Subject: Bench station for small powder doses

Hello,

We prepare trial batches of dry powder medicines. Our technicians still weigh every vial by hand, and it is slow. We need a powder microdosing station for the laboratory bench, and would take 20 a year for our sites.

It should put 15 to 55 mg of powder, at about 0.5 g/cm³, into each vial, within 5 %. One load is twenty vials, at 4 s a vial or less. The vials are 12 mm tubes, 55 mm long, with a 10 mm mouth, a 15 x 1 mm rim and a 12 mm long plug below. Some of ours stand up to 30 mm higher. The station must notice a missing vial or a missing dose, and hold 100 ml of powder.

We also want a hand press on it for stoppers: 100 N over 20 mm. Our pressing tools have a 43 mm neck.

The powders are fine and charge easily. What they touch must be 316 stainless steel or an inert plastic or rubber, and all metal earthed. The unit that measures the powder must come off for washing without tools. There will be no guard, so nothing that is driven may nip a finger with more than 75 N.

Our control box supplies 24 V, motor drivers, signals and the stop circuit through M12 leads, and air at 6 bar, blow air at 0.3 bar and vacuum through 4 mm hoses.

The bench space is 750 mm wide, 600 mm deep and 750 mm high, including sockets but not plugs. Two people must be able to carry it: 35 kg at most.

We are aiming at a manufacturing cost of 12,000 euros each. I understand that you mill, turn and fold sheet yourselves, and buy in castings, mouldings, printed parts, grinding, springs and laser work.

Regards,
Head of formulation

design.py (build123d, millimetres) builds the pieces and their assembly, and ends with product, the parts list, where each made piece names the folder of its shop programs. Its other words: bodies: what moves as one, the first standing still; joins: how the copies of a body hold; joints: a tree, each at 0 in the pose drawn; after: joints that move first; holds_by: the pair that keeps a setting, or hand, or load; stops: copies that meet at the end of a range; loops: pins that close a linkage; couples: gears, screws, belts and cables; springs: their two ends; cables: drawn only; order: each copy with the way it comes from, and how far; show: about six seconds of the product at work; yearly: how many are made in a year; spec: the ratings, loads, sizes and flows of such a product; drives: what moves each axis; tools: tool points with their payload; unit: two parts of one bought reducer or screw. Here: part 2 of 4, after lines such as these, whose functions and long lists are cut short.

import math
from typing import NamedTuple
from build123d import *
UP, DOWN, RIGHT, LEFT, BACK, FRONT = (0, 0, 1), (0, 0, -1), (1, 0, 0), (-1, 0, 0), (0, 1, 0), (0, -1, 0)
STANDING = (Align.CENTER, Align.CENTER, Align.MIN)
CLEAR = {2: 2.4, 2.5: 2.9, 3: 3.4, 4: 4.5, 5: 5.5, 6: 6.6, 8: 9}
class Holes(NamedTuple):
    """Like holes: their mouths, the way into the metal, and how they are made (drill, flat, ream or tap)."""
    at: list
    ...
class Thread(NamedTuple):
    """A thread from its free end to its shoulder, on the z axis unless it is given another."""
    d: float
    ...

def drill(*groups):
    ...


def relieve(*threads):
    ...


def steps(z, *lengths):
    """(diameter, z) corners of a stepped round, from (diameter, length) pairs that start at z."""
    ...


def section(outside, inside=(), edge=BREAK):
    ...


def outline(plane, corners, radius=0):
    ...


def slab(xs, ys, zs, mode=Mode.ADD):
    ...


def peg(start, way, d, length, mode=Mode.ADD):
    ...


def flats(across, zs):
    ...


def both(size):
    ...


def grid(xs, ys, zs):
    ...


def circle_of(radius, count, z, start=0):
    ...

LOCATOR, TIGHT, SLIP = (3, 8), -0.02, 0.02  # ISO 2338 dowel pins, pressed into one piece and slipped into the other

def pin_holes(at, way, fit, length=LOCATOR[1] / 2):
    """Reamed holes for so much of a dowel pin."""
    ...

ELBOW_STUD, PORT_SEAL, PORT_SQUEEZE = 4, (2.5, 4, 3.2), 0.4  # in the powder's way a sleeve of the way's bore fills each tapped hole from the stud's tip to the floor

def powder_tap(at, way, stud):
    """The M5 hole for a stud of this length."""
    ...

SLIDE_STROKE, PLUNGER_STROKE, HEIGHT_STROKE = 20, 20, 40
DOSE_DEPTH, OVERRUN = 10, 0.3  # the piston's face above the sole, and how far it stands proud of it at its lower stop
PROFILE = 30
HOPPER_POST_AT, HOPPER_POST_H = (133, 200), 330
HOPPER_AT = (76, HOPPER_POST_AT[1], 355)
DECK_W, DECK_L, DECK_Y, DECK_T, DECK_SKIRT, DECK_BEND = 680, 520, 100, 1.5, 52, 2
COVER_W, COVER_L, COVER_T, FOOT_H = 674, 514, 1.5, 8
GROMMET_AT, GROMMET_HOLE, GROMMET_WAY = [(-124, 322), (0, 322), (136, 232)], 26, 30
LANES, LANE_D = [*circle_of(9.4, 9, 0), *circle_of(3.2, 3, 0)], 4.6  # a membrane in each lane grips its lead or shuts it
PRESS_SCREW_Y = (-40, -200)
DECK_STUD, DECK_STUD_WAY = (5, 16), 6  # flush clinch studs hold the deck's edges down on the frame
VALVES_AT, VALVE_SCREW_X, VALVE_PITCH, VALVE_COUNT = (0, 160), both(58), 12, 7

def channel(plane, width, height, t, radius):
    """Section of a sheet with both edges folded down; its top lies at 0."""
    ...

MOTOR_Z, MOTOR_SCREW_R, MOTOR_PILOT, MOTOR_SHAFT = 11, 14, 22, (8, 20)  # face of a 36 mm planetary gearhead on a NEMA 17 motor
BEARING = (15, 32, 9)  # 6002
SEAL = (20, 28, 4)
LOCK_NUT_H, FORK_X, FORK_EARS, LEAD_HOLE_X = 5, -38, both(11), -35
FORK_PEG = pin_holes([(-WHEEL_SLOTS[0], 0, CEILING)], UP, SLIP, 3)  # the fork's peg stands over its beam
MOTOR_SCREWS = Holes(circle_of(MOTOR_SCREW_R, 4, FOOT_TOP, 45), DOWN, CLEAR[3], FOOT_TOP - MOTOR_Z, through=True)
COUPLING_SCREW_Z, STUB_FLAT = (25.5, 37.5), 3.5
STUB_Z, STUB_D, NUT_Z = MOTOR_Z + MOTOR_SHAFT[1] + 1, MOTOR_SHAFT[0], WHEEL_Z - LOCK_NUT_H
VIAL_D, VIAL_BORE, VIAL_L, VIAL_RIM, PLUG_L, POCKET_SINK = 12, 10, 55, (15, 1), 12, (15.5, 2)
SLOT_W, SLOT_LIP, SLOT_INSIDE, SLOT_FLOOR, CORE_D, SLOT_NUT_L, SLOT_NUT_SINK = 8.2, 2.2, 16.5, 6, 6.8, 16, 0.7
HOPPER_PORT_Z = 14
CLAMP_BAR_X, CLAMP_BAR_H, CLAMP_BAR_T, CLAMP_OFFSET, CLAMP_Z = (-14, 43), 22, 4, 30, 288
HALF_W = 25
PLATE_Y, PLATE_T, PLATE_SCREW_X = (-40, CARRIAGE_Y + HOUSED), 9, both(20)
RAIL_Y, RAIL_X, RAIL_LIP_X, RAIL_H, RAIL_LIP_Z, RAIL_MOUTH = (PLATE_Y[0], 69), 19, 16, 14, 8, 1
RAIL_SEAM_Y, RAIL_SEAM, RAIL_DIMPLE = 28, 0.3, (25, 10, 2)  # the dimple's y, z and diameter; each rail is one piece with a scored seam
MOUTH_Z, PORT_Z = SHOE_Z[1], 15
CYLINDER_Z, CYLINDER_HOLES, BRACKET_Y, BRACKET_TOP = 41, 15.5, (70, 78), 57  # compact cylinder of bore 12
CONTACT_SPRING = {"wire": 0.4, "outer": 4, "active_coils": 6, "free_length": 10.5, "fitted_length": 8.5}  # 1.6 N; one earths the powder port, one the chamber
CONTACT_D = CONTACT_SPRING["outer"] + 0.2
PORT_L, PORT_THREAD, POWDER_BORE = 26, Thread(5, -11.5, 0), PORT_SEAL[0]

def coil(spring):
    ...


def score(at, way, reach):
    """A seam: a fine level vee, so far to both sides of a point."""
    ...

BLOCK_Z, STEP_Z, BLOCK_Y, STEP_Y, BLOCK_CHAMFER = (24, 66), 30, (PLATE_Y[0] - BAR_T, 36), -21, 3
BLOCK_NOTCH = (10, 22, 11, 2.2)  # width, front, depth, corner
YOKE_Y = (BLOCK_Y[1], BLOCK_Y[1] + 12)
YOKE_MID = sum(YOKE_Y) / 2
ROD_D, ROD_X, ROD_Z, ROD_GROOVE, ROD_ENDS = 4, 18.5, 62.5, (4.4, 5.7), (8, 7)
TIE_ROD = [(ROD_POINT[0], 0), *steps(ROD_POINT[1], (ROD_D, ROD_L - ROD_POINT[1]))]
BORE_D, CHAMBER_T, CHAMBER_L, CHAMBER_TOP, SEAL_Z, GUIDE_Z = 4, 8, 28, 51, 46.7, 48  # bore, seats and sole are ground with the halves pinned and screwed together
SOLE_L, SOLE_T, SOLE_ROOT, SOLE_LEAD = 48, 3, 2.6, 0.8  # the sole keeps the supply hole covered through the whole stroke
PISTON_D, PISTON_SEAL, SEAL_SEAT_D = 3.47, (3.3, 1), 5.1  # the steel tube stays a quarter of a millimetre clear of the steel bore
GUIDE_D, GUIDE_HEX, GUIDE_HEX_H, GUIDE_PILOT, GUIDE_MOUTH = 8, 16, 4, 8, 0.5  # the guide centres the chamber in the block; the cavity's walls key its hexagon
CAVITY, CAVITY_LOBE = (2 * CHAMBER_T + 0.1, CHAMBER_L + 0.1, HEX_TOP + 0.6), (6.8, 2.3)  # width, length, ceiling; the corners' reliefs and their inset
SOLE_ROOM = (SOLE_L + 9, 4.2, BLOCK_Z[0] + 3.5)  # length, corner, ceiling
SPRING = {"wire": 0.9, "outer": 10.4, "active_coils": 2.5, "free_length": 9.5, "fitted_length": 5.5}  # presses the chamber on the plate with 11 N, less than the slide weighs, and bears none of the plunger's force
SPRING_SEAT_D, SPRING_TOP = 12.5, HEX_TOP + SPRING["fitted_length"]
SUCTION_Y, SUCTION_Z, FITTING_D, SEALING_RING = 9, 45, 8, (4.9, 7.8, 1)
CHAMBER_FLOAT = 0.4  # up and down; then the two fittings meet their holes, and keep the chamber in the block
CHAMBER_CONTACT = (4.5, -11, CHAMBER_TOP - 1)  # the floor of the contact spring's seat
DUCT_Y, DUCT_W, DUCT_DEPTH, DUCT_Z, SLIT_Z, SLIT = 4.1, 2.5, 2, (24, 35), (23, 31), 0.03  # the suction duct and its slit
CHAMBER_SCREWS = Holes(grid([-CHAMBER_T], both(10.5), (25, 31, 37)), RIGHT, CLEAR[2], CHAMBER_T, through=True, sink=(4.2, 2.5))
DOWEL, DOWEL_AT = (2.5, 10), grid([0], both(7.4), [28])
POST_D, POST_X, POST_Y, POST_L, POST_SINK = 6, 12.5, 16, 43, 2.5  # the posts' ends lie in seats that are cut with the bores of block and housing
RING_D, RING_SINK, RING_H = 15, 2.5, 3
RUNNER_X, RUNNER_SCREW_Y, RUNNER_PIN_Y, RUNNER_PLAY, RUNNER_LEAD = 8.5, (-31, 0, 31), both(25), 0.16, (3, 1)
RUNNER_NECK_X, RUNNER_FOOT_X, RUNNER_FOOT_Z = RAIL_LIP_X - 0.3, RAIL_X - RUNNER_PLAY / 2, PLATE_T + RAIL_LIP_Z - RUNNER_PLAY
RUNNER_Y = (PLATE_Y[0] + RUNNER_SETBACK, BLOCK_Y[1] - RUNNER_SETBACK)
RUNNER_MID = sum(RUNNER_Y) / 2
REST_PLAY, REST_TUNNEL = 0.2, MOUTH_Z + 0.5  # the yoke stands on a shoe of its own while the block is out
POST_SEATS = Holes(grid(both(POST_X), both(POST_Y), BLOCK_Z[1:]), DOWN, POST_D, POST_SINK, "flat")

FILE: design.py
POST_SCREWS = Holes([(x, y, BLOCK_Z[0]) for x, y, _ in POST_SEATS.at], UP, CLEAR[3], BLOCK_Z[1] - BLOCK_Z[0], through=True, sink=(6, 11.5))
RUNNER_SCREWS, REST_SCREWS = (Holes(places, UP, CLEAR[2.5], BLOCK_Z[0] - PLATE_T, through=True, sink=(5, 6))
                              for places in (grid([POST_X], RUNNER_SCREW_Y, [PLATE_T]), grid(both(POST_X), [YOKE_MID], [PLATE_T])))
RUNNER_HOLES = [RUNNER_SCREWS, pin_holes(grid([POST_X], RUNNER_PIN_Y, BLOCK_Z[:1]), DOWN, SLIP)]
BLOCK_PINS = pin_holes(grid(both(POST_X), [RUNNER_MID + y for y in RUNNER_PIN_Y], BLOCK_Z[:1]), UP, TIGHT)
EARTH_TAP = Holes([(0, STEP_Y, 48)], BACK, 3, -STEP_Y - CAVITY[1] / 2, "tap", True)
BLOCK_HOLES = [POST_SCREWS, POST_SEATS, BLOCK_PINS, EARTH_TAP, Holes(grid(both(POST_X), [RUNNER_MID + y for y in RUNNER_SCREW_Y], BLOCK_Z[:1]), UP, 2.5, 3.8, "tap"),
               Holes([(0, 0, CAVITY[2])], UP, SPRING_SEAT_D, SPRING_TOP - CAVITY[2], "flat"),
               Holes([(*CHAMBER_CONTACT[:2], CAVITY[2])], UP, CONTACT_D, CHAMBER_CONTACT[2] + CONTACT_SPRING["fitted_length"] - CAVITY[2], "flat"),
               Holes([(0, 0, BLOCK_Z[1] - RING_SINK)], DOWN, GUIDE_D, BLOCK_Z[1] - RING_SINK - SPRING_TOP, "ream", True),
               *[Holes([(side * HALF_W, side * SUCTION_Y, SUCTION_Z)], (-side, 0, 0), FITTING_D + 2 * CHAMBER_FLOAT, HALF_W - CHAMBER_T, through=True) for side in (-1, 1)],
               *[Holes([(side * HALF_W, 6, 34)], (-side, 0, 0), 3, 5, "tap") for side in (-1, 1)]]
BOLT_HEAD, BOLT_SLOT, YOKE_SLOT, BOLT_PLAY, ROD_SPACER = (8.5, 4.7), (1.5, 1.5), (BLOCK_NOTCH[0], 5), 0.3, (3.2, 8, 6)  # the yoke floats on the push bolt
BOLT_NECK = (5, YOKE_Y[1] - YOKE_Y[0] - YOKE_SLOT[1] + BOLT_PLAY)
YOKE_HOLES = [Holes(grid(both(ROD_X), YOKE_Y[:1], [ROD_Z]), BACK, ROD_D, 8.5, "tap"), Holes([(x, y, BLOCK_Z[0]) for x, y, _ in REST_SCREWS.at], UP, 2.5, 4.5, "tap"),
              Holes([(0, YOKE_Y[0] + YOKE_SLOT[1], CYLINDER_Z)], BACK, BOLT_NECK[0] + 1, YOKE_Y[1] - YOKE_Y[0] - YOKE_SLOT[1], through=True),
              Holes(grid(both(POST_X), [YOKE_MID], BLOCK_Z[1:]), DOWN, 3, 3, "flat")]
BOLT_THREAD = Thread(3, -ROD_SPACER[2] - 5, 0)
PUSH_BOLT = steps(BOLT_THREAD.start, (BOLT_THREAD.d, -BOLT_THREAD.start), BOLT_NECK, BOLT_HEAD)
FITTING_HEAD, FITTING_FLATS = (10, 7.5), 9
SUCTION_THREAD = Thread(5, -8, 0)
SUCTION_FITTING = steps(SUCTION_THREAD.start, (5, -SUCTION_THREAD.start), (FITTING_D - 0.06, HALF_W - CHAMBER_T - SEALING_RING[2] + 0.5), FITTING_HEAD)
FITTING_L = SUCTION_FITTING[-1][1]
SUCTION_FITTING_HOLES = [Holes([(0, 0, FITTING_L)], DOWN, 5, 5.5, "tap"), Holes([(0, 0, FITTING_L)], DOWN, 2.5, 17), Holes([(0, 0, SUCTION_THREAD.start)], UP, 2, 16)]
GUIDE = steps(GUIDE_Z, (GUIDE_D - 0.01, CHAMBER_TOP - GUIDE_Z), (18, GUIDE_HEX_H), (GUIDE_D - 0.03, GUIDE_PILOT))
GUIDE_BORE = Holes([(0, 0, GUIDE_Z)], UP, PISTON_D + 0.03, GUIDE[-1][1] - GUIDE_Z, "ream", True)
WHITE_RING, WHITE_RING_BORE = steps(0, (RING_D - 0.15, RING_H)), Holes([(0, 0, 0)], UP, BORE_D + 1, RING_H, through=True)


def make_plate_spring():
    return coil(SPRING)


def chamber_holes(side):
    """Side -1 takes the heads of the six screws, side 1 their threads and the contact spring."""
    outside, inward = side * CHAMBER_T, (-side, 0, 0)
    screws = CHAMBER_SCREWS if side < 0 else Holes([(0, y, z) for _, y, z in CHAMBER_SCREWS.at], RIGHT, 2, CHAMBER_T, "tap", True)
    return [screws, Holes(DOWEL_AT, (side, 0, 0), DOWEL[0] + (SLIP / 2 if side < 0 else TIGHT), CHAMBER_T, "ream", True),
            Holes([(outside, side * SUCTION_Y, SUCTION_Z)], inward, 5, CHAMBER_T, "tap", True),
            *[Holes([(*CHAMBER_CONTACT[:2], CHAMBER_TOP)], DOWN, CONTACT_D, CHAMBER_TOP - CHAMBER_CONTACT[2], "flat")] * (side > 0)]


def duct(side):
    return [(side * DUCT_Y, DUCT_Z[0]), (side * DUCT_Y, DUCT_Z[1]), (side * SUCTION_Y, SUCTION_Z)]


def chamber_half(side):
    with BuildPart() as half:
        with BuildSketch(Plane.YZ) as shape:
            toe, root = SOLE_L / 2, CHAMBER_L / 2
            rear = [(toe - SOLE_LEAD, MOUTH_Z), (toe, MOUTH_Z + SOLE_LEAD), (toe, MOUTH_Z + SOLE_T), (root, MOUTH_Z + SOLE_T), (root, CHAMBER_TOP)]
            Polygon(*rear, *[(-y, z) for y, z in reversed(rear)], align=None)
            fillet(shape.vertices().group_by(Axis.Y)[2].sort_by(Axis.X)[1:3], SOLE_ROOT)
        extrude(amount=side * CHAMBER_T)
        for z, d in ((MOUTH_Z, BORE_D), (SEAL_Z, SEAL_SEAT_D), (GUIDE_Z, GUIDE_D)):
            peg((0, 0, z), UP, d, CHAMBER_TOP - z, Mode.SUBTRACT)
        with BuildSketch(Plane.YZ):
            for start, end in zip(duct(side), duct(side)[1:]):
                SlotCenterPoint((Vector(start) + Vector(end)) / 2, end, DUCT_W)
        extrude(amount=side * DUCT_DEPTH, mode=Mode.SUBTRACT)
        slab((0, side * SLIT), (0, side * DUCT_Y), SLIT_Z, Mode.SUBTRACT)
        drill(*chamber_holes(side))
    return half.part


def make_left_chamber_half():
    return chamber_half(-1)


def make_right_chamber_half():
    return chamber_half(1)


def make_stepped_block():
    with BuildPart() as block:
        slab(both(HALF_W), BLOCK_Y, BLOCK_Z)
        chamfer(block.edges().filter_by(Axis.Y).group_by(Axis.Z)[-1], BLOCK_CHAMFER)
        slab(both(HALF_W), (BLOCK_Y[0], STEP_Y), (STEP_Z, BLOCK_Z[1]), Mode.SUBTRACT)
        for x in both(ROD_X):
            slab((x - ROD_GROOVE[0] / 2, x + ROD_GROOVE[0] / 2), BLOCK_Y, (BLOCK_Z[1] - ROD_GROOVE[1], BLOCK_Z[1]), Mode.SUBTRACT)
        with BuildSketch(Plane.XY.offset(BLOCK_Z[1])):
            with Locations((0, BLOCK_Y[1])):
                RectangleRounded(BLOCK_NOTCH[0], 2 * (BLOCK_Y[1] - BLOCK_NOTCH[1]), BLOCK_NOTCH[3])
        extrude(amount=-BLOCK_NOTCH[2], mode=Mode.SUBTRACT)
        with BuildSketch(Plane.XY.offset(BLOCK_Z[0])):
            Rectangle(*CAVITY[:2])
            with GridLocations(CAVITY[0] - 2 * CAVITY_LOBE[1], CAVITY[1] - 2 * CAVITY_LOBE[1], 2, 2):
                Circle(CAVITY_LOBE[0] / 2)
        extrude(amount=CAVITY[2] - BLOCK_Z[0], mode=Mode.SUBTRACT)
        with BuildSketch(Plane.XY.offset(BLOCK_Z[0])):
            RectangleRounded(CAVITY[0], *SOLE_ROOM[:2])
        extrude(amount=SOLE_ROOM[2] - BLOCK_Z[0], mode=Mode.SUBTRACT)
        peg((0, 0, BLOCK_Z[1]), DOWN, RING_D, RING_SINK, Mode.SUBTRACT)
        score((0, RAIL_SEAM_Y, BLOCK_Z[1]), RIGHT, HALF_W)
        drill(*BLOCK_HOLES)
    return block.part


def make_yoke():
    with BuildPart() as yoke:
        slab(both(HALF_W), YOKE_Y, BLOCK_Z)
        chamfer(yoke.edges().filter_by(Axis.Y).group_by(Axis.Z)[-1], BLOCK_CHAMFER)
        with BuildSketch(Plane.XZ.offset(-YOKE_Y[0])):
            SlotCenterPoint((0, BLOCK_Z[1]), (0, CYLINDER_Z), YOKE_SLOT[0])
        extrude(amount=-YOKE_SLOT[1], mode=Mode.SUBTRACT)
        drill(*YOKE_HOLES)
    return yoke.part


def make_runner():
    end, (lead, drop) = (RUNNER_Y[1] - RUNNER_Y[0]) / 2, RUNNER_LEAD
    foot = [(end, PLATE_T), (end, RUNNER_FOOT_Z - drop), (end - lead, RUNNER_FOOT_Z)]
    with BuildPart() as runner:
        slab((RUNNER_X, RUNNER_NECK_X), both(end), (PLATE_T, BLOCK_Z[0]))
        extrude(outline(Plane.YZ.offset(RUNNER_NECK_X), [*foot, *[(-y, z) for y, z in reversed(foot)]]), RUNNER_FOOT_X - RUNNER_NECK_X, RIGHT)
        drill(*RUNNER_HOLES)
    return runner.part


def make_yoke_shoe():
    with BuildPart() as shoe:
        slab(both(RUNNER_NECK_X - REST_PLAY), YOKE_Y, (PLATE_T, BLOCK_Z[0]))
        slab(both(RAIL_X - REST_PLAY), YOKE_Y, (PLATE_T, PLATE_T + RAIL_LIP_Z - REST_PLAY))
        slab(both(RUNNER_X), YOKE_Y, (PLATE_T, REST_TUNNEL), Mode.SUBTRACT)
        drill(REST_SCREWS)
    return shoe.part


def make_tie_rod():
    with BuildPart() as rod:
        revolve(section(TIE_ROD), Axis.Z)
    return rod.part


def make_push_bolt():
    top = PUSH_BOLT[-1][1]
    with BuildPart() as bolt:
        revolve(section(PUSH_BOLT), Axis.Z)
        relieve(BOLT_THREAD)
        slab(both(BOLT_HEAD[0]), both(BOLT_SLOT[0] / 2), (top - BOLT_SLOT[1], top), Mode.SUBTRACT)
    return bolt.part


def make_suction_fitting():
    with BuildPart() as fitting:
        revolve(section(SUCTION_FITTING), Axis.Z)
        relieve(SUCTION_THREAD)
        drill(*SUCTION_FITTING_HOLES)
        flats(FITTING_FLATS, (FITTING_L - FITTING_HEAD[1], FITTING_L))
    return fitting.part


def make_piston_guide():
    with BuildPart() as guide:
        revolve(section(GUIDE), Axis.Z)
        with BuildSketch(Plane.XY.offset(CHAMBER_TOP)):
            Circle(GUIDE_HEX)
            RegularPolygon(GUIDE_HEX / 2, 6, major_radius=False, rotation=30, mode=Mode.SUBTRACT)
        extrude(amount=GUIDE_HEX_H, mode=Mode.SUBTRACT)
        drill(GUIDE_BORE)
        chamfer(guide.edges().filter_by(GeomType.CIRCLE).group_by(Axis.Z)[-1].sort_by(SortBy.RADIUS)[0], GUIDE_MOUTH)
    return guide.part


def make_white_ring():
    with BuildPart() as ring:
        revolve(section(WHITE_RING), Axis.Z)
        drill(WHITE_RING_BORE)
    return ring.part


# ---------------------------------------------------------------- plunger drive
HOUSING_W, HOUSING_L, HOUSING_H, HOUSING_CHAMFER = 38, 42, 53, 1.5
HOUSING_Z = BLOCK_Z[1] + POST_L
HOUSING_TOP = HOUSING_Z + HOUSING_H
SMALL_BEARING = (4, 9, 4)  # 684
THRUST_Z = HOUSING_TOP - 2 * SMALL_BEARING[2]
LID_T, LID_BORE, GAP_L, TIE_AT = 1.5, 7.5, 12.5, grid(both(13.5), both(13.5), [0])
FLANGE_Z = HOUSING_TOP + LID_T + GAP_L
MOTOR_FLANGE = steps(0, (47, 17), (28, 4))
MOTOR_FLANGE_INSIDE = steps(0, (25, 15), (13, 6))
SERVO_Z, SERVO_SCREW_R, SERVO_SHAFT_L = FLANGE_Z + MOTOR_FLANGE[-1][1], 9.5, 21
FLANGE_SCREWS = Holes([(x, y, MOTOR_FLANGE[1][1]) for x, y, _ in TIE_AT], DOWN, CLEAR[3], MOTOR_FLANGE[1][1], through=True, sink=(6, 3.5))
SERVO_SCREWS = Holes(circle_of(SERVO_SCREW_R, 3, MOTOR_FLANGE_INSIDE[1][1], 90), UP, CLEAR[2.5], 6, through=True)
PISTON_HEAD_Z = BLOCK_Z[1] - RING_SINK + RING_H  # its collar stops on the white ring
COLLAR, COLLAR_FLATS, RAM_FLATS, BANJO_SEAT, PISTON_GRIP = (10, 5.5), (8, 4), (14, 8), (7, 12), 7.5
RAM_Z, RAM_D, RAM_L, NUT_FLANGE = PISTON_HEAD_Z + COLLAR[1] + BANJO_SEAT[1], 16, 46, 2
BANJO_Z = RAM_Z - BANJO_SEAT[1] / 2
BORE_END = RAM_Z + RAM_L + NUT_FLANGE + PLUNGER_STROKE
PIN_Z, PIN_D, HOME_Z = 119, 5, 133
PIN_SLOT = (5.2, PIN_Z - 1, PIN_Z + 29)  # width, and the middles of its ends
SCREW_D, SCREW_LEAD, SCREW_Z, SMALL_FLAT = 6, 2, 118, 1.5
FILTER_DISC, FILTER_EDGE = (3, 2), 0.2  # the disc lies flush with the scraper's face, shut in between a lip on its chamfer and the tube's spigot
BANJO_SEAL, BANJO_SQUEEZE = (BANJO_SEAT[0], 10, 1.2), 0.2  # the ram bottoms on the seat, and so squeezes a flat ring on each face of the banjo
BANJO_L = BANJO_SEAT[1] - 2 * (BANJO_SEAL[2] - BANJO_SQUEEZE)
TIP_Z, SPIGOT, PRESS_FIT, SCRAPER_LEAD = MOUTH_Z - OVERRUN, (FILTER_DISC[0], 3.5), 0.04, 0.2
SCRAPER_LAND, SCRAPER_D, SCRAPER_L = (BORE_D - 0.02, 1.5), BORE_D - 0.07, FILTER_DISC[1] + SPIGOT[1]  # the land's square edge wipes the whole bore, which nothing else touches
SCRAPER = [*steps(0, SCRAPER_LAND), (SCRAPER_D, FILTER_DISC[1]), (SCRAPER_D, SCRAPER_L - SCRAPER_LEAD), (SCRAPER_D - SCRAPER_LEAD, SCRAPER_L)]
SCRAPER_MOUTH = FILTER_DISC[0] - 2 * FILTER_EDGE
SCRAPER_INSIDE = [(SCRAPER_MOUTH, 0), *steps(FILTER_EDGE, (SPIGOT[0], SCRAPER_L - FILTER_EDGE))]
PISTON_Z = TIP_Z + FILTER_DISC[1]
PISTON_L, PISTON_BORE, PISTON_TAPER = PISTON_HEAD_Z + PISTON_GRIP - PISTON_Z, 1.5, (2.6, 1)  # ground; each taper is smaller than the ring that it opens
PISTON_TUBE = [(SPIGOT[0] - 2 * SCRAPER_LEAD, 0), *steps(SCRAPER_LEAD, (SPIGOT[0] + PRESS_FIT, SPIGOT[1] - SCRAPER_LEAD)),
               (PISTON_D, SPIGOT[1] + PISTON_TAPER[1]), (PISTON_D, PISTON_L - PISTON_TAPER[1]), (PISTON_TAPER[0], PISTON_L)]
# The tube floats in its head, so the ram's run-out doesn't reach it: it is pushed by its end and pulled by a staple in its groove
# To change the filter: block out, staple out, push the tube down until the scraper stands under the sole, and change scraper and disc there.
SOCKET_D, HEAD_SEAL, HEAD_SEAL_SEAT = 3.9, (3.3, 1.5), (5.8, 5)
STAPLE_WIRE, STAPLE_Z, STAPLE_SLOT, STAPLE_WEB = 1.2, PISTON_HEAD_Z + 2.4, 1.3, 2.6  # the legs lie in two slots of the collar, and pinch the web between them
STAPLE_LEAD, STAPLE_CATCH, STAPLE_STOP, STAPLE_BEND, STAPLE_BOW = (2, 35), 33, 42, 1.8, 2.5  # a tip's length and angle; angles of the waists behind and before the web; radii
STAPLE_WAIST = (STAPLE_WEB + STAPLE_WIRE) / 2 - 2 * STAPLE_BEND * (1 - math.cos(math.radians(STAPLE_STOP)))
STAPLE_FLARE = math.degrees(math.acos((STAPLE_WAIST + STAPLE_BEND) / (STAPLE_BOW + STAPLE_BEND)))
STAPLE_HALF = [STAPLE_LEAD[:1], (STAPLE_BEND, STAPLE_LEAD[1] + STAPLE_CATCH), (STAPLE_BEND, -STAPLE_CATCH), COLLAR_FLATS[:1],  # from tip to bow: a length, or a radius and an angle
               (STAPLE_BEND, -STAPLE_STOP), (STAPLE_BEND, STAPLE_STOP + STAPLE_FLARE), (STAPLE_BOW, -90 - STAPLE_FLARE)]
PISTON_GROOVE = (2.4, 1.5)  # diameter, width
GROOVE_Z = STAPLE_Z + STAPLE_SLOT / 2 - PISTON_GROOVE[1] - PISTON_Z
PISTON_HEAD = steps(PISTON_HEAD_Z, COLLAR, BANJO_SEAT, (5, 6))
PISTON_STUD = Thread(5, PISTON_HEAD[-1][1], RAM_Z)
PISTON_HEAD_HOLES = [*[Holes([(0, 0, PISTON_HEAD_Z)], UP, *seat, "flat") for seat in (HEAD_SEAL_SEAT, (SOCKET_D, PISTON_GRIP))],
                     Holes([(0, 0, PISTON_HEAD_Z)], UP, 2, BANJO_Z - PISTON_HEAD_Z + 1.5),
                     Holes([(BANJO_SEAT[0] / 2, 0, BANJO_Z)], LEFT, 2, BANJO_SEAT[0], through=True)]
RAM = steps(RAM_Z, (RAM_D - 0.06, RAM_L))  # runs greased
RAM_HOLES = [Holes([(0, 0, RAM_Z + RAM_L)], DOWN, 10, 7.5, "tap"), Holes([(0, 0, RAM_Z + RAM_L)], DOWN, SCREW_D + 1, 33), Holes([(0, 0, RAM_Z)], UP, 5, 7.5, "tap"),
             Holes([(0, -RAM_D / 2, PIN_Z)], BACK, 3, 4.9, "tap", True)]
PIN_THREAD = Thread(3, -4.4, 0)
GUIDE_PIN, PIN_DRIVER_SLOT = steps(PIN_THREAD.start, (3, -PIN_THREAD.start), (PIN_D, 11)), (1.5, 1.2)
POST_PILOT = (POST_D - 0.03, POST_SINK + 0.5)
DRIVE_POST = steps(-POST_SINK, POST_PILOT, (POST_D, POST_L - 1), POST_PILOT, (4, 7.5))
POST_STUD, DRIVE_POST_HOLE = Thread(4, DRIVE_POST[-1][1], DRIVE_POST[-2][1]), Holes([(0, 0, -POST_SINK)], UP, 3, 9.5, "tap")
FLANGE_SPACER, FLANGE_SPACER_BORE = steps(0, (POST_D, GAP_L)), Holes([(0, 0, 0)], UP, CLEAR[3], GAP_L, through=True)
BUSH_FLANGE = (20, 2)
BEARING_BUSH = steps(BORE_END, (RAM_D - 0.03, HOUSING_TOP - BORE_END - BUSH_FLANGE[1]), BUSH_FLANGE)
BEARING_BUSH_INSIDE = steps(BORE_END, (LID_BORE, THRUST_Z - BORE_END), (SMALL_BEARING[1], HOUSING_TOP - THRUST_Z))
HOME_PITCH = 0.5  # M5 x 0.5, the thread of inductive sensors
HOUSING_SEATS = Holes([(x, y, HOUSING_Z) for x, y, _ in POST_SEATS.at], UP, POST_D, POST_SINK, "flat")
DRIVE_HOUSING_HOLES = [Holes([(0, 0, HOUSING_Z)], UP, RAM_D, HOUSING_H, "ream", True), Holes([(0, 0, HOUSING_TOP)], DOWN, BUSH_FLANGE[0] + 0.5, BUSH_FLANGE[1], "flat"),
                       HOUSING_SEATS, Holes([(x, y, z + POST_SINK) for x, y, z in HOUSING_SEATS.at], UP, 4, 9, "tap"), Holes([(x, y, HOUSING_TOP) for x, y, _ in TIE_AT], DOWN, 3, 9, "tap"),
                       Holes([(-HOUSING_W / 2, 0, HOME_Z)], RIGHT, 5, (HOUSING_W - RAM_D) / 2 + 0.6, "tap", True, fine=HOME_PITCH)]


def make_drive_housing():
    with BuildPart() as housing:
        slab(both(HOUSING_W / 2), both(HOUSING_L / 2), (HOUSING_Z, HOUSING_TOP))
        chamfer(housing.edges().filter_by(Axis.Z), HOUSING_CHAMFER)
        with BuildSketch(Plane.XZ.offset(HOUSING_L / 2)):
            SlotCenterPoint((0, sum(PIN_SLOT[1:]) / 2), (0, PIN_SLOT[2]), PIN_SLOT[0])
        extrude(amount=-HOUSING_L / 2, mode=Mode.SUBTRACT)
        drill(*DRIVE_HOUSING_HOLES)
    return housing.part


def make_bearing_bush():
    with BuildPart() as bush:
        revolve(section(BEARING_BUSH, BEARING_BUSH_INSIDE), Axis.Z)
    return bush.part


def make_bearing_lid():
    with BuildPart() as lid:
        with BuildSketch():
            RectangleRounded(HOUSING_W - 2, HOUSING_W - 2, 4)
            Circle(LID_BORE / 2, mode=Mode.SUBTRACT)
            with Locations(*TIE_AT):
                Circle(CLEAR[3] / 2, mode=Mode.SUBTRACT)
        extrude(amount=LID_T)
    return lid.part


def make_motor_flange():
    with BuildPart() as flange:
        revolve(section(MOTOR_FLANGE, MOTOR_FLANGE_INSIDE), Axis.Z)
        drill(FLANGE_SCREWS, SERVO_SCREWS)
    return flange.part


def make_drive_post():
    with BuildPart() as post:
        revolve(section(DRIVE_POST), Axis.Z)
        relieve(POST_STUD)
        drill(DRIVE_POST_HOLE)
    return post.part


def make_flange_spacer():
    with BuildPart() as spacer:
        revolve(section(FLANGE_SPACER), Axis.Z)
        drill(FLANGE_SPACER_BORE)
    return spacer.part


def make_piston_tube():
    with BuildPart() as tube:
        revolve(section(PISTON_TUBE, steps(0, (PISTON_BORE, PISTON_L)), 0), Axis.Z)
        revolve(section(steps(GROOVE_Z, (BORE_D, PISTON_GROOVE[1])), steps(GROOVE_Z, PISTON_GROOVE), 0), Axis.Z, mode=Mode.SUBTRACT)
    return tube.part


def make_scraper():
    with BuildPart() as scraper:
        revolve(section(SCRAPER, SCRAPER_INSIDE, 0), Axis.Z)
    return scraper.part


def staple_wire():
    """The middle line, from tip to tip; the legs lie along x."""
    lead = Vector(RIGHT).rotate(Axis.Z, -STAPLE_LEAD[1])
    with BuildLine() as path:
        wire = Line((0, 0), lead * STAPLE_LEAD[0])
        for move in STAPLE_HALF[1:] + STAPLE_HALF[::-1]:
            wire = JernArc(wire @ 1, wire % 1, *move) if len(move) > 1 else Line(wire @ 1, wire @ 1 + (wire % 1) * move[0])
    legs = path.edges().filter_by(Axis.X)
    return path.wire().translate(-(legs[0].center() + legs[1].center()) / 2)


def make_staple():
    wire = staple_wire()
    with BuildPart() as staple:
        with BuildSketch(Plane(wire @ 0, z_dir=wire % 0)):
            Circle(STAPLE_WIRE / 2)
        sweep(path=wire)
    return staple.part


def make_piston_head():
    with BuildPart() as head:
        revolve(section(PISTON_HEAD), Axis.Z)
        relieve(PISTON_STUD)
        drill(*PISTON_HEAD_HOLES)
        flats(COLLAR_FLATS[0], (PISTON_HEAD_Z, PISTON_HEAD_Z + COLLAR_FLATS[1]))
        for side in (-1, 1):
            slab(both(COLLAR[0]), (side * STAPLE_WEB / 2, side * COLLAR[0]), [STAPLE_Z + z for z in both(STAPLE_SLOT / 2)], Mode.SUBTRACT)
    return head.part


def make_ram():
    with BuildPart() as ram:
        revolve(section(RAM), Axis.Z)
        drill(*RAM_HOLES)
        flats(RAM_FLATS[0], (RAM_Z, RAM_Z + RAM_FLATS[1]))
    return ram.part


def make_guide_pin():
    top = GUIDE_PIN[-1][1]
    with BuildPart() as pin:
        revolve(section(GUIDE_PIN), Axis.Z)
        relieve(PIN_THREAD)
        slab(both(PIN_D), both(PIN_DRIVER_SLOT[0] / 2), (top - PIN_DRIVER_SLOT[1], top), Mode.SUBTRACT)
    return pin.part


# ---------------------------------------------------------------- hopper, from the underside of its base
BASE_D, BASE_H, NECK_D, NECK_TOP, MOUTH_D, HOPPER_H, HOPPER_WALL = 56, 28, 48, 60, 72, 110, 1.5
THROAT_D, THROAT_Z, SUMP_D, SUMP_Z, BASE_FLAT, PORT_FLAT = 28, 46, 11, 12, 25, 27
GASKET, PAD_T, SQUEEZE = (THROAT_D + 0.4, 34, 1.5), 2, 0.2
SPIGOT_TOP = THROAT_Z - GASKET[2] * (1 - SQUEEZE)
BASE_THREAD, CONE_THREAD = Thread(36, SPIGOT_TOP, BASE_H), Thread(36, BASE_H, THROAT_Z, male=False)
HOPPER_CONE = [*steps(BASE_H, (NECK_D, NECK_TOP - BASE_H)), (MOUTH_D, HOPPER_H - 1), (MOUTH_D, HOPPER_H)]
HOPPER_CONE_INSIDE = [*steps(BASE_H, (CONE_THREAD.d, THROAT_Z - BASE_H)), (THROAT_D, THROAT_Z), (NECK_D - 2 * HOPPER_WALL, NECK_TOP), (MOUTH_D - 2 * HOPPER_WALL, HOPPER_H)]
HOPPER_BASE = steps(0, (BASE_D, BASE_H), (BASE_THREAD.d, SPIGOT_TOP - BASE_H))
HOPPER_BASE_INSIDE = [(0, 0), (0, SUMP_Z), *steps(SUMP_Z, (SUMP_D, 2)), (THROAT_D, SPIGOT_TOP)]
CUP_D, CUP_H, VIBRATOR = 49, 17, (28, 13)
CUP_SCREWS = Holes(circle_of(19.5, 2, -CUP_H, 45), UP, CLEAR[3], CUP_H, through=True, sink=(6, 3.5))
SPACER_D, SPACER_KEY, SPACER_PIN_R = 24, (SLOT_W - 0.2, 2, 5), 8  # keys in the post's slot (width, height, start) and a pin in the base keep the hopper upright
HOPPER_PIN = pin_holes([(BASE_FLAT, 0, HOPPER_PORT_Z + SPACER_PIN_R)], LEFT, TIGHT)
HOPPER_TAP = powder_tap((0, -PORT_FLAT, HOPPER_PORT_Z), BACK, ELBOW_STUD)
HOPPER_BASE_HOLES = [HOPPER_PIN, Holes([(x, y, 0) for x, y, _ in CUP_SCREWS.at], UP, 3, 8, "tap"), Holes([(BASE_FLAT, 0, HOPPER_PORT_Z)], LEFT, 6, 10.5, "tap"),
                     HOPPER_TAP, Holes(HOPPER_TAP.at, BACK, POWDER_BORE, PORT_FLAT - 4)]
VIBRATOR_CUP = steps(-CUP_H, (CUP_D, CUP_H))
CUP_DEPTH = VIBRATOR[1] + PAD_T * (1 - SQUEEZE)  # the pad presses the vibrator against the base
VIBRATOR_CUP_INSIDE = [(0, -CUP_H), (0, -CUP_DEPTH), *steps(-CUP_DEPTH, (VIBRATOR[0] + 1, CUP_DEPTH))]
HOPPER_EARTH_TAP = Holes([(0, PORT_FLAT, HOPPER_PORT_Z)], FRONT, 3, 6, "tap")
CUP_LEAD_HOLE = Holes([(0, CUP_D / 2, -VIBRATOR[1] / 2)], FRONT, 4, 10.5, through=True)
HOPPER_REACH = HOPPER_POST_AT[0] - PROFILE / 2 - HOPPER_AT[0]
SPACER_L = HOPPER_REACH - BASE_FLAT
HOPPER_SPACER = steps(0, (SPACER_D, SPACER_L + SPACER_KEY[1]))
HOPPER_SPACER_BORE, SPACER_PIN_HOLE = Holes([(0, 0, 0)], UP, CLEAR[6], SPACER_L + SPACER_KEY[1], through=True), pin_holes([(SPACER_PIN_R, 0, 0)], UP, SLIP)


def make_hopper_cone():
    with BuildPart() as cone:
        revolve(section(HOPPER_CONE, HOPPER_CONE_INSIDE), Axis.Z)
        relieve(CONE_THREAD)
    return cone.part


def make_hopper_base():
    with BuildPart() as base:
        revolve(section(HOPPER_BASE, HOPPER_BASE_INSIDE), Axis.Z)
        relieve(BASE_THREAD)
        slab((BASE_FLAT, BASE_D), both(BASE_D), (0, BASE_H), Mode.SUBTRACT)
        for side in (-1, 1):
            slab(both(BASE_D), (side * BASE_D, side * PORT_FLAT), (0, BASE_H), Mode.SUBTRACT)
        drill(*HOPPER_BASE_HOLES, HOPPER_EARTH_TAP)
    return base.part


def make_vibrator_cup():
    with BuildPart() as cup:
        revolve(section(VIBRATOR_CUP, VIBRATOR_CUP_INSIDE), Axis.Z)
        drill(CUP_SCREWS, CUP_LEAD_HOLE)
    return cup.part


def make_hopper_spacer():
    with BuildPart() as spacer:
        revolve(section(HOPPER_SPACER), Axis.Z)
        with BuildSketch(Plane.XY.offset(SPACER_L)):
            Circle(SPACER_D)
            with PolarLocations(SPACER_KEY[2], 2):
                Rectangle(SPACER_D / 2, SPACER_KEY[0], align=(Align.MIN, Align.CENTER), mode=Mode.SUBTRACT)
        extrude(amount=SPACER_KEY[1], mode=Mode.SUBTRACT)
        drill(HOPPER_SPACER_BORE, SPACER_PIN_HOLE)
    return spacer.part

# ---------------------------------------------------------------- lever press: a bought drill stand with an empty collar, its foot under a stainless cover; from the foot of its column
SHROUD_W, SHROUD_Y, SHROUD_H, SHROUD_T = 160, (-232, -27), 33, 1.5
SHROUD_SCREWS = Holes(grid([-SHROUD_W / 2], (-200, -60), [14 - SHROUD_H]), RIGHT, CLEAR[4], SHROUD_T, through=True)
PRESS_FOOT_HOLES = [Holes(grid([0], PRESS_SCREW_Y, [0]), UP, 6, 14, "tap"), Holes([(x + SHROUD_T, y, z + SHROUD_H) for x, y, z in SHROUD_SCREWS.at], RIGHT, 4, 10, "tap", True)]
PRESS_COLUMN = (25, 500)
PRESS_PIVOT, PRESS_KNEE, PRESS_PIN, PRESS_GRIP = (27, 356), (-47, 404), (-55, 304), ((-125, 448), (-212, 482))  # y, z
PRESS_HEAD_Z, PRESS_ROD_Y, PRESS_SPRING_Z, PRESS_TOP, PRESS_TRAVEL, COLLAR_Y, COLLAR_Z = (268, 322), -42, (298, 354), 362, 25, -115, (236, 255)  # travel
RAM_HALF, RAM_EDGE, RAM_FRONT, RAM_SEAM, RAM_PANEL = 18, 1.2, ((-77, 258), (-66, 341)), 0.6, (29, 32, 0.6)  # the front's foot and its seam as y, z; the sunk panel on it
COLLAR_SCREW_Y, COLLAR_SLIT = COLLAR_Y - 31, 2
COLLAR_SEAT = Holes([(15, COLLAR_SCREW_Y, sum(COLLAR_Z) / 2)], LEFT, CLEAR[5], 15, through=True, sink=(9, 9.5))
COLLAR_TAP = Holes([(-COLLAR_SLIT / 2, COLLAR_SCREW_Y, sum(COLLAR_Z) / 2)], LEFT, 5, 10, "tap", True)


def pivot_head(x, at, height):
    peg((x, *at), RIGHT, 13, height)
    with BuildSketch(Plane.YZ.offset(x + height)) as socket:
        with Locations(at):
            RegularPolygon(2.5, 6, major_radius=False)
    extrude(socket.sketch, -2.5, mode=Mode.SUBTRACT)


def make_press_cover():
    with BuildPart() as cover:
        extrude(channel(Plane.XZ.offset(-SHROUD_Y[1]), SHROUD_W, SHROUD_H - 1, SHROUD_T, DECK_BEND), SHROUD_Y[1] - SHROUD_Y[0])
        drill(SHROUD_SCREWS)
    return cover.part


def make_press_foot():
    side, top = SHROUD_W / 2 - SHROUD_T, SHROUD_H - SHROUD_T
    with BuildPart() as foot:
        slab(both(side), (SHROUD_Y[0] + 6, SHROUD_Y[1]), (0, top))
        chamfer(foot.edges().filter_by(Axis.Y).group_by(Axis.Z)[-1], 4)
        for xs in ((10 - side, -8), (8, side - 10)):
            slab(xs, (SHROUD_Y[0] + 14, SHROUD_Y[1] - 5), (0, top - 4), Mode.SUBTRACT)
        for z in (7, 13, 19, 25):
            slab(both(side - 14), (SHROUD_Y[0], SHROUD_Y[0] + 8), (z - 1, z + 1), Mode.SUBTRACT)
        slab(both(22), (SHROUD_Y[1], 0), (0, top))
        Cylinder(22, 55, align=STANDING)
        peg((0, 0, 5), UP, PRESS_COLUMN[0], 50, Mode.SUBTRACT)
        drill(*PRESS_FOOT_HOLES)
    return foot.part


def make_press_column():
    return sleeve(PRESS_COLUMN[0] - 5, PRESS_COLUMN[0], PRESS_COLUMN[1] - 5)


def make_press_head():
    with BuildPart() as head:
        slab(both(19.5), (-19, 17), PRESS_HEAD_Z)
        fillet(head.edges().filter_by(Axis.Z), 3)
        slab(both(11), (PRESS_ROD_Y - 11, -19), (PRESS_SPRING_Z[0] - 8, PRESS_SPRING_Z[0]))
        peg((0, PRESS_ROD_Y, PRESS_SPRING_Z[0]), UP, 10, 104)
        extrude(outline(Plane.YZ.offset(12), [(14, 300), (PRESS_PIVOT[0] + 9, 345), (PRESS_PIVOT[0] + 9, 365), (18, 365), (18, 322), (14, 322)]), 8)
        peg((20, *PRESS_PIVOT), RIGHT, 8, 5)
        pivot_head(25, PRESS_PIVOT, 4)
        peg((0, 0, PRESS_HEAD_Z[0]), UP, PRESS_COLUMN[0], 60, Mode.SUBTRACT)
    return head.part


def make_press_ram():
    guide_z = PRESS_HEAD_Z[1] + PRESS_TRAVEL
    with BuildPart() as ram:
        side = [(-96, COLLAR_Z[0] + 3), (-20, 252), (17, 252), (17, PRESS_HEAD_Z[0]), (-20, PRESS_HEAD_Z[0]), (-20, guide_z), (16, guide_z), (16, PRESS_TOP),
                (-62, PRESS_TOP), *reversed(RAM_FRONT), (-96, COLLAR_Z[1] - 1)]
        extrude(outline(Plane.YZ, side, 1.5), RAM_HALF, both=True)
        fillet(ram.faces().filter_by(Axis.X).edges(), RAM_EDGE)
        foot, seam = (Vector(0, *p) for p in RAM_FRONT)
        peg(seam - (RAM_HALF, 0, 0), RIGHT, 2 * RAM_SEAM, 2 * RAM_HALF, Mode.SUBTRACT)
        with BuildSketch(Plane(foot, RIGHT, Vector(RIGHT).cross(seam - foot))):
            with Locations((0, RAM_PANEL[1] / 2 + 3)):
                RectangleRounded(*RAM_PANEL[:2], 2)
        extrude(amount=-RAM_PANEL[2], mode=Mode.SUBTRACT)
        slab(both(14), (-58, -19), (PRESS_HEAD_Z[0], guide_z), Mode.SUBTRACT)
        peg((0, PRESS_ROD_Y, guide_z), UP, 20, PRESS_SPRING_Z[1] - guide_z, Mode.SUBTRACT)
        peg((0, PRESS_ROD_Y, PRESS_TOP), UP, 15, 9)
        peg((0, COLLAR_Y, COLLAR_Z[0]), UP, 56, COLLAR_Z[1] - COLLAR_Z[0])
        peg((-11, COLLAR_Y - 29, sum(COLLAR_Z) / 2), RIGHT, 18, 22)
        peg((0, COLLAR_Y, COLLAR_Z[0]), UP, 43, 30, Mode.SUBTRACT)  # 43 mm Euro collar
        slab(both(COLLAR_SLIT / 2), (COLLAR_Y - 40, COLLAR_Y), COLLAR_Z, Mode.SUBTRACT)
        drill(COLLAR_SEAT, COLLAR_TAP)
        peg((0, 0, COLLAR_Z[0]), UP, PRESS_COLUMN[0] + 0.1, 150, Mode.SUBTRACT)
        peg((0, PRESS_ROD_Y, guide_z), UP, 10.4, 30, Mode.SUBTRACT)
        for x, d, length in ((RAM_HALF, 15, 7), (25, 8, 3.6)):
            peg((x, *PRESS_PIN), RIGHT, d, length)
        pivot_head(28.6, PRESS_PIN, 3)
    return ram.part


def make_press_panel():
    with BuildPart() as panel:
        extrude(outline(Plane.YZ, [(-75, 259), (-21, 266), (-21, 322), (-42, 322), (-46, 294), (-70, 294)], 2), 1.5)
    return panel.part


def bar_between(plane, points, width, t):
    with BuildPart() as bar:
        with BuildSketch(plane):
            for start, end in zip(points, points[1:]):
                SlotCenterPoint((Vector(start) + Vector(end)) / 2, end, width)
        extrude(amount=t)
    return bar.part


def make_press_lever():
    with BuildPart() as lever:
        add(bar_between(Plane.YZ.offset(20.3), (PRESS_PIVOT, PRESS_KNEE, *PRESS_GRIP), 18, 4.4))
        peg((20, *PRESS_PIVOT), RIGHT, 8.1, 5, Mode.SUBTRACT)
        peg((24.7, *PRESS_KNEE), RIGHT, 8, 3.9)
        pivot_head(28.6, PRESS_KNEE, 3)
    return lever.part


def make_press_grip():
    start, end = (Vector(22.5, *p) for p in PRESS_GRIP)
    with BuildPart() as grip:
        with BuildSketch(Plane(start, RIGHT, end - start)):
            RectangleRounded(18, 28, 6)
        extrude(amount=(end - start).length + 11)
        fillet(grip.faces().sort_by(Axis(start, end - start))[-1].edges(), 4)
        add(make_press_lever(), mode=Mode.SUBTRACT)
    return grip.part


def make_press_link():
    with BuildPart() as link:
        add(bar_between(Plane.YZ.offset(25.2), (PRESS_KNEE, PRESS_PIN), 16, 3.2))
        for pin in (PRESS_KNEE, PRESS_PIN):
            peg((25, *pin), RIGHT, 8.1, 4, Mode.SUBTRACT)
    return link.part


# ---------------------------------------------------------------- standard parts
CAP_HEAD = {2: (3.8, 1.5), 2.5: (4.5, 2), 3: (5.5, 2.5), 4: (7, 3), 5: (8.5, 4), 6: (10, 5), 8: (13, 6)}  # head, key
BUTTON_HEAD = {3: (5.7, 1.65, 2), 4: (7.6, 2.2, 2.5)}  # head, height, key


def hexagon(z, across, height, mode=Mode.ADD):
    with BuildSketch(Plane.XY.offset(z)) as shape:
        RegularPolygon(across / 2, 6, major_radius=False)
    extrude(shape.sketch, height, mode=mode)


def sleeve(bore, d, length):
    with BuildPart() as ring:
        Cylinder(d / 2, length, align=STANDING)
        Cylinder(bore / 2, length, align=STANDING, mode=Mode.SUBTRACT)
    return ring.part


def cap_screw(d, length):
    head, key = CAP_HEAD[d]
    with BuildPart() as screw:
        revolve(section(steps(-length, (d, length), (head, d)), edge=0.08 * d), Axis.Z)
        hexagon(0.45 * d, key, d, Mode.SUBTRACT)
    return screw.part


def button_screw(d, length):
    head, height, key = BUTTON_HEAD[d]
    with BuildPart() as screw:
        revolve(section([*steps(-length, (d, length), (head, 0.15 * height)), (0.8 * head, 0.65 * height), (0.45 * head, height)], edge=0), Axis.Z)
        hexagon(0.25 * height, key, height, Mode.SUBTRACT)
    return screw.part


def set_screw(d, length):
    with BuildPart() as screw:
        revolve(section(steps(-length, (d, length)), edge=0.1 * d), Axis.Z)
        hexagon(-d / 2, d / 2, d, Mode.SUBTRACT)
    return screw.part


def pin(d, length, z=0):
    with BuildPart() as rod:
        revolve(section(steps(z, (d, length)), edge=0.1 * d), Axis.Z)
    return rod.part


def nut(d, across, height):
    with BuildPart() as body:
        hexagon(0, across, height)
        Cylinder(d / 2, height, align=STANDING, mode=Mode.SUBTRACT)
    return body.part


def o_ring(bore, cord):
    with BuildPart() as ring:
        Torus((bore + cord) / 2, cord / 2)
    return ring.part


def make_dome_nut():
    with BuildPart() as body:
        hexagon(0, 10, 4.8)
        Cylinder(4.75, 7.25, align=STANDING)
        with Locations((0, 0, 7.25)):
            Sphere(4.74)
        Cylinder(3, 7.2, align=STANDING, mode=Mode.SUBTRACT)
    return body.part


def make_slot_nut():
    half = [(4, -SLOT_NUT_SINK), (4, -SLOT_LIP), (8, -SLOT_LIP), (8, -4.6), (4.3, -8.3)]
    with BuildPart() as body:
        extrude(outline(Plane.XZ, [*half, *[(-x, z) for x, z in reversed(half)]]), SLOT_NUT_L / 2, both=True)
        peg((0, 0, 0), DOWN, 6, 9, Mode.SUBTRACT)
    return body.part


def make_profile_cap():
    with BuildPart() as cap:
        with BuildSketch():
            RectangleRounded(PROFILE, PROFILE, 2)
        extrude(amount=3)
        peg((0, 0, 0), DOWN, CORE_D + 0.04, 8)
    return cap.part


def star(z, d, height):
    """A five-lobed grip."""
    with BuildSketch(Plane.XY.offset(z)) as lobes:
        Circle(d / 2)
        with PolarLocations(0.72 * d, 5, 36):
            Circle(0.32 * d, mode=Mode.SUBTRACT)
        fillet(lobes.vertices(), 0.09 * d)
    return extrude(lobes.sketch, height)


def make_disc_knob():
    with BuildPart() as knob:
        star(15, 48, 12)
        fillet(knob.edges().filter_by(Axis.Z, reverse=True), 2)
        Cylinder(9, 15, align=STANDING)
        Cylinder(4, 17, align=STANDING, mode=Mode.SUBTRACT)
    return knob.part


def make_carriage_knob():
    with BuildPart() as knob:
        star(10, 31, 11)
        fillet(knob.edges().filter_by(Axis.Z, reverse=True), 1.5)
        Cylinder(7, 10, align=STANDING)
        peg((0, 0, 0), DOWN, 6, 20)
    return knob.part


def turned_unit(outside, inside=(), edge=0.5):
    with BuildPart() as unit:
        revolve(section(outside, inside, edge), Axis.Z)
    return unit.part


def make_deck_stud():
    d, length = DECK_STUD
    return turned_unit([*steps(0, (d, length - 0.6)), (d - 1.2, length)], edge=0)


def make_rubber_foot():
    return turned_unit([(26, -FOOT_H), (30, 0), (6, 0), (6, 10)])


def make_grommet():
    with BuildPart() as grommet:
        revolve(section(steps(-DECK_T - 3, (GROMMET_HOLE + 1.5, 3), (GROMMET_HOLE, DECK_T), (GROMMET_HOLE + 6, 3)), edge=0.5), Axis.Z)
        drill(Holes([(x, y, 3) for x, y, _ in LANES], DOWN, LANE_D, DECK_T + 6, through=True))
    return grommet.part


def make_socket(*rings):
    """M12 panel socket; its pins stand in rings of (radius, count)."""
    with BuildPart() as socket:
        revolve(section(steps(-12, (12, 12), (17, 3), (14, 11))), Axis.Z)
        peg((0, 0, 5), UP, 11, 9, Mode.SUBTRACT)
        for radius, count in rings:
            for place in circle_of(radius, count, 5, 180 / count):
                peg(place, UP, 0.8, 6)
        slab((4.5, 6), both(0.8), (5, 13))
    return socket.part


def make_bulkhead_fitting():
    with BuildPart() as fitting:
        revolve(section(steps(-14, (12, 24), (9, 2)), steps(-14, (4.1, 26))), Axis.Z)
        hexagon(0, 15, 4)
        peg((0, 0, 0), UP, 4.1, 4, Mode.SUBTRACT)
    return fitting.part


ELBOW_Z, ELBOW_L = 8, 17


def elbow(hose, adjuster=False):
    """Push-in elbow with an M5 stud; the hose leaves along x."""
    with BuildPart() as fitting:
        revolve(section(steps(-ELBOW_STUD, (5, ELBOW_STUD), (8, 12), *[(6.5, 2), (4, 5)] * adjuster)), Axis.Z)
        peg((0, 0, ELBOW_Z), RIGHT, 7.6, 6)
        peg((6, 0, ELBOW_Z), RIGHT, 8.8, ELBOW_L - 8)
        peg((6, 0, ELBOW_Z), RIGHT, 7, ELBOW_L - 6)
        peg((0, 0, -ELBOW_STUD), UP, 2, ELBOW_STUD + ELBOW_Z + 1.2, Mode.SUBTRACT)
        peg((0, 0, ELBOW_Z), RIGHT, 1.8, ELBOW_L, Mode.SUBTRACT)
        peg((7, 0, ELBOW_Z), RIGHT, hose + 0.1, ELBOW_L, Mode.SUBTRACT)
    return fitting.part


def make_purge_fitting():
    return turned_unit(steps(-4, (5, 4), (8, 9), (6, 2.5), (8.5, 1.5)), steps(-4, (2, 7), (4.1, 10)), 0.3)


def make_port_plug():
    with BuildPart() as plug_:
        revolve(section(steps(-4, (5, 4), (8, 3))), Axis.Z)
        hexagon(0.5, 3, 3, Mode.SUBTRACT)
    return plug_.part


def make_banjo():
    bore, groove = BANJO_SEAT[0] + 0.05, 4
    land = (bore, (BANJO_L - groove) / 2)
    with BuildPart() as banjo:
        revolve(section(steps(-BANJO_L / 2, (12, BANJO_L)), steps(-BANJO_L / 2, land, (8.5, groove), land)), Axis.Z)
        for x, d, length in ((-4.6, 9, 11), (-15.6, 8, 0.5), (-16.1, 9, 1.4), (-17.5, 6, 1.5)):  # barrel, groove, rim, release ring
            peg((x, 0, 0), LEFT, d, length)
        peg((0, 0, 0), LEFT, 2, 19, Mode.SUBTRACT)
        peg((-9, 0, 0), LEFT, 4.1, 10, Mode.SUBTRACT)
    return banjo.part


VALVE_PORT_X = {name: 10 * k - 45 for k, name in enumerate(("left slit", "piston", "vacuum", "air", "blow", "purge", "half", "advance", "return", "right slit"))}
VALVE_PORT_Y, VALVE_PORT_Z = 28, -10


def make_valve_block():
    with BuildPart() as block:
        slab(both(50), both(22), (-16, 0))
        slab(both(64), both(7), (-4, 0))
        for k in range(VALVE_COUNT):
            x = VALVE_PITCH * (k - (VALVE_COUNT - 1) / 2)
            slab((x - 5, x + 5), (-22, 20), (-31, -16))
            slab((x - 4.5, x + 4.5), (-40, -22), (-33, -19))
        for x in VALVE_PORT_X.values():
            peg((x, 22, VALVE_PORT_Z), BACK, 8, VALVE_PORT_Y - 22)
            peg((x, 18, VALVE_PORT_Z), BACK, 4.1, 12, Mode.SUBTRACT)
        drill(Holes(grid(VALVE_SCREW_X, [0], [-4]), UP, CLEAR[4], 4, through=True), TRANSDUCER_PORT)
    return block.part


TRANSDUCER_PORT = Holes([(-50, 14, -8.5)], RIGHT, 5, 6, "tap")


GEARHEAD, STEPPER_BODY = (36, 35), (42, 25)  # across, length
GEARHEAD_TAPS = Holes([(x, y, 0) for x, y, _ in MOTOR_SCREWS.at], DOWN, 3, 6, "tap")


def make_stepper():
    shaft = MOTOR_SHAFT[0] + 0.05
    with BuildPart() as motor:
        slab(both(STEPPER_BODY[0] / 2), both(STEPPER_BODY[0] / 2), (-GEARHEAD[1] - STEPPER_BODY[1], -GEARHEAD[1]))
        chamfer(motor.edges().filter_by(Axis.Z), 4)
        revolve(section(steps(-GEARHEAD[1], GEARHEAD, (MOTOR_PILOT, 2))), Axis.Z)
        revolve(section(steps(-30, (shaft, 6), (26.4, 12), (shaft, 14)), edge=0), Axis.Z, mode=Mode.SUBTRACT)
        drill(GEARHEAD_TAPS)
    return motor.part


def flatted(outside, flat, zs):
    """A shaft with a flat for a set screw."""
    with BuildPart() as shaft:
        revolve(section(outside, edge=0.2), Axis.Z)
        slab((flat, 10), both(10), zs, Mode.SUBTRACT)
    return shaft.part


def make_stepper_rotor():
    """The gearhead's planet carrier and shaft."""
    d, length = MOTOR_SHAFT
    return flatted(steps(-29.95, (d, 6), (26, 11.9), (d, 12.05 + length)), STUB_FLAT, (5, length))


COUPLING_D, COUPLING_Z = 25, NUT_Z - 20.5
SPINDLE_COUPLING_TAPS = Holes(grid([COUPLING_D / 2], [0], COUPLING_SCREW_Z), LEFT, 4, 10, "tap", True)


def make_spindle_coupling():
    with BuildPart() as coupling:
        revolve(section(steps(COUPLING_Z, (COUPLING_D, 7.5), (21, 5), (COUPLING_D, 7.5)), steps(COUPLING_Z, (STUB_D, 20))), Axis.Z)
        drill(SPINDLE_COUPLING_TAPS)
    return coupling.part


def make_lock_nut():
    with BuildPart() as body:
        revolve(section(steps(0, (25, LOCK_NUT_H)), steps(0, (BEARING[0], LOCK_NUT_H))), Axis.Z)
        with PolarLocations(12.5, 4):
            Box(4, 4, 2 * LOCK_NUT_H, mode=Mode.SUBTRACT)
    return body.part


def make_lip_seal():
    bore, d, height = SEAL
    return turned_unit(steps(0, (d, height)), [(d - 2.4, 0), (d - 2.4, 2.6), (bore + 2.4, 2.6), (bore + 2, 0.6), (bore, 0.6), (bore + 1, height)], 0)


def make_index_fork():
    with BuildPart() as fork:
        slab(both(4), both(15), (-2.5, 0))
        slab(both(4), both(5), (-16, 0))
        for zs in ((-7, -3), (-14, -10)):
            slab((0, 15), both(3), zs)
        with Locations((FORK_PEG.at[0][0] - FORK_X, 0, 0)):
            add(pin(LOCATOR[0], 7, -4))
        drill(Holes(grid([0], FORK_EARS, [0]), DOWN, CLEAR[3], 2.5, through=True))
    return fork.part


def make_vial():
    return turned_unit(steps(VIAL_RIM[1] - VIAL_L, (VIAL_D, VIAL_L - VIAL_RIM[1]), VIAL_RIM), steps(VIAL_RIM[1] - VIAL_L, (VIAL_BORE, VIAL_L)), 0)


def make_vial_plug():
    return turned_unit(steps(VIAL_RIM[1] - VIAL_L - PLUG_L, (VIAL_D, PLUG_L), (VIAL_BORE + 0.04, 3)), edge=1)


# Two pistons in line: the rear one, run out to its end, is the middle stop of the front one, which is drawn alone
CYLINDER_W, CYLINDER_L, CYLINDER_BORE, CYLINDER_ROD, CYLINDER_PORT_Y = 25, 72, 12, 6, (9, 36, 63)  # ports: return, advance, half
CYLINDER_CAP, CYLINDER_PISTON = 8.5, 9  # their lengths; the piston on the front cap is the stop for filling
REED_AT = {"filling": (-1, 12), "emptying": (-1, 35), "compacting": (1, 23)}  # side, y
ROD_END = YOKE_Y[1] + BOLT_PLAY + ROD_SPACER[2] - BRACKET_Y[1]
AIR_CYLINDER_HOLES = [Holes(grid(both(CYLINDER_HOLES / 2), [0], both(CYLINDER_HOLES / 2)), BACK, 4, 10, "tap"), Holes(grid([0], CYLINDER_PORT_Y, [CYLINDER_W / 2]), DOWN, 5, 5.5, "tap")]
CYLINDER_ROD_HOLE = Holes([(0, ROD_END, 0)], BACK, BOLT_THREAD.d, 6, "tap")


def make_air_cylinder():
    half = CYLINDER_W / 2
    with BuildPart() as body:
        slab(both(half), (0, CYLINDER_L), both(half))
        fillet(body.edges().filter_by(Axis.Y), 2.5)
        for side in (-1, 1):
            slab((side * half, side * (half - 5)), (0, CYLINDER_L), both(1.6), Mode.SUBTRACT)
            slab((side * (half - 1), side * (half - 5)), (0, CYLINDER_L), both(2.5), Mode.SUBTRACT)
        peg((0, 0, 0), BACK, CYLINDER_ROD + 0.05, CYLINDER_CAP, Mode.SUBTRACT)
        peg((0, CYLINDER_CAP, 0), BACK, CYLINDER_BORE, CYLINDER_PISTON + SLIDE_STROKE, Mode.SUBTRACT)
        drill(*AIR_CYLINDER_HOLES)
    return body.part


def make_cylinder_rod():
    with BuildPart() as rod:
        peg((0, ROD_END, 0), BACK, CYLINDER_ROD, CYLINDER_CAP - ROD_END)
        peg((0, CYLINDER_CAP, 0), BACK, CYLINDER_BORE - 0.05, CYLINDER_PISTON)
        drill(CYLINDER_ROD_HOLE)
    return rod.part


REED_TAP = Holes([(0, 8, 0)], RIGHT, 2, 4.7, "tap", True)


def make_reed_switch():
    with BuildPart() as switch:
        slab((0, 1), both(11), both(1.5))
        slab((1, 4.7), both(11), both(2.4))
        drill(REED_TAP)
    return switch.part


SERVO_TAPS = Holes([(x, y, 0) for x, y, _ in SERVO_SCREWS.at], UP, 2.5, 5, "tap")
SERVO_PLUG_Z = 32  # the motor's M12 x 1 connector
SERVO_THREAD = Thread(12, 27, 18, axis=Axis((0, 0, SERVO_PLUG_Z), BACK))


def make_servo_motor():
    with BuildPart() as motor:
        revolve(section([*steps(-1.5, (12.95, 1.5)), (26, 0), (30, 12), (30, 32), (31, 32), (31, 40)],
                        [*steps(-1.5, (4.05, 9.5), (14.4, 20), (4.05, 6)), (0, 34), (0, 40)], 0.5), Axis.Z)
        peg((0, 12, SERVO_PLUG_Z), BACK, SERVO_THREAD.d, SERVO_THREAD.start - 12)
        drill(SERVO_TAPS)
    return motor.part


SERVO_PLUG_THREAD, SERVO_PLUG_LEAD = Thread(12, 0, 7, male=False), (26, 0, 18)


def make_servo_plug():
    """Angled and keyed; the cable leaves along x."""
    with BuildPart() as plug_:
        revolve(section(steps(0, (15, 11), (13, 14)), [*steps(0, (SERVO_PLUG_THREAD.d, SERVO_PLUG_THREAD.end)), (0, SERVO_PLUG_THREAD.end), (0, 25)], 0.5), Axis.Z)
        peg((0, 0, SERVO_PLUG_LEAD[2]), RIGHT, 10, SERVO_PLUG_LEAD[0])
    return plug_.part


LEAD_EAR, LEAD_BODY, LEAD_PLUG_L = 14, 14, 26  # from the socket's axis to its screw; its body
LEAD_SOCKET_THREAD, LEAD_PLUG_THREAD = Thread(8, LEAD_BODY, LEAD_BODY / 2, fine=1), Thread(8, 0, 6, male=False, fine=1)


def make_lead_socket():
    """Keyed M8 x 1 connector in a block with a fixing ear."""
    half = LEAD_BODY / 2
    with BuildPart() as socket:
        slab(both(half), both(half), both(half))
        slab((0, LEAD_EAR + half), (half - CLAMP_BAR_T, half), both(half))
        peg((0, 0, half), UP, LEAD_SOCKET_THREAD.d, half)
        peg((LEAD_EAR, 0, 0), BACK, CLEAR[6], half, Mode.SUBTRACT)
    return socket.part


def make_lead_plug():
    return turned_unit(steps(0, (10, 10), (9, 10), (6, LEAD_PLUG_L - 20)), [*steps(0, (LEAD_PLUG_THREAD.d, LEAD_PLUG_THREAD.end)), (0, LEAD_PLUG_THREAD.end), (0, LEAD_PLUG_L)], 0.3)
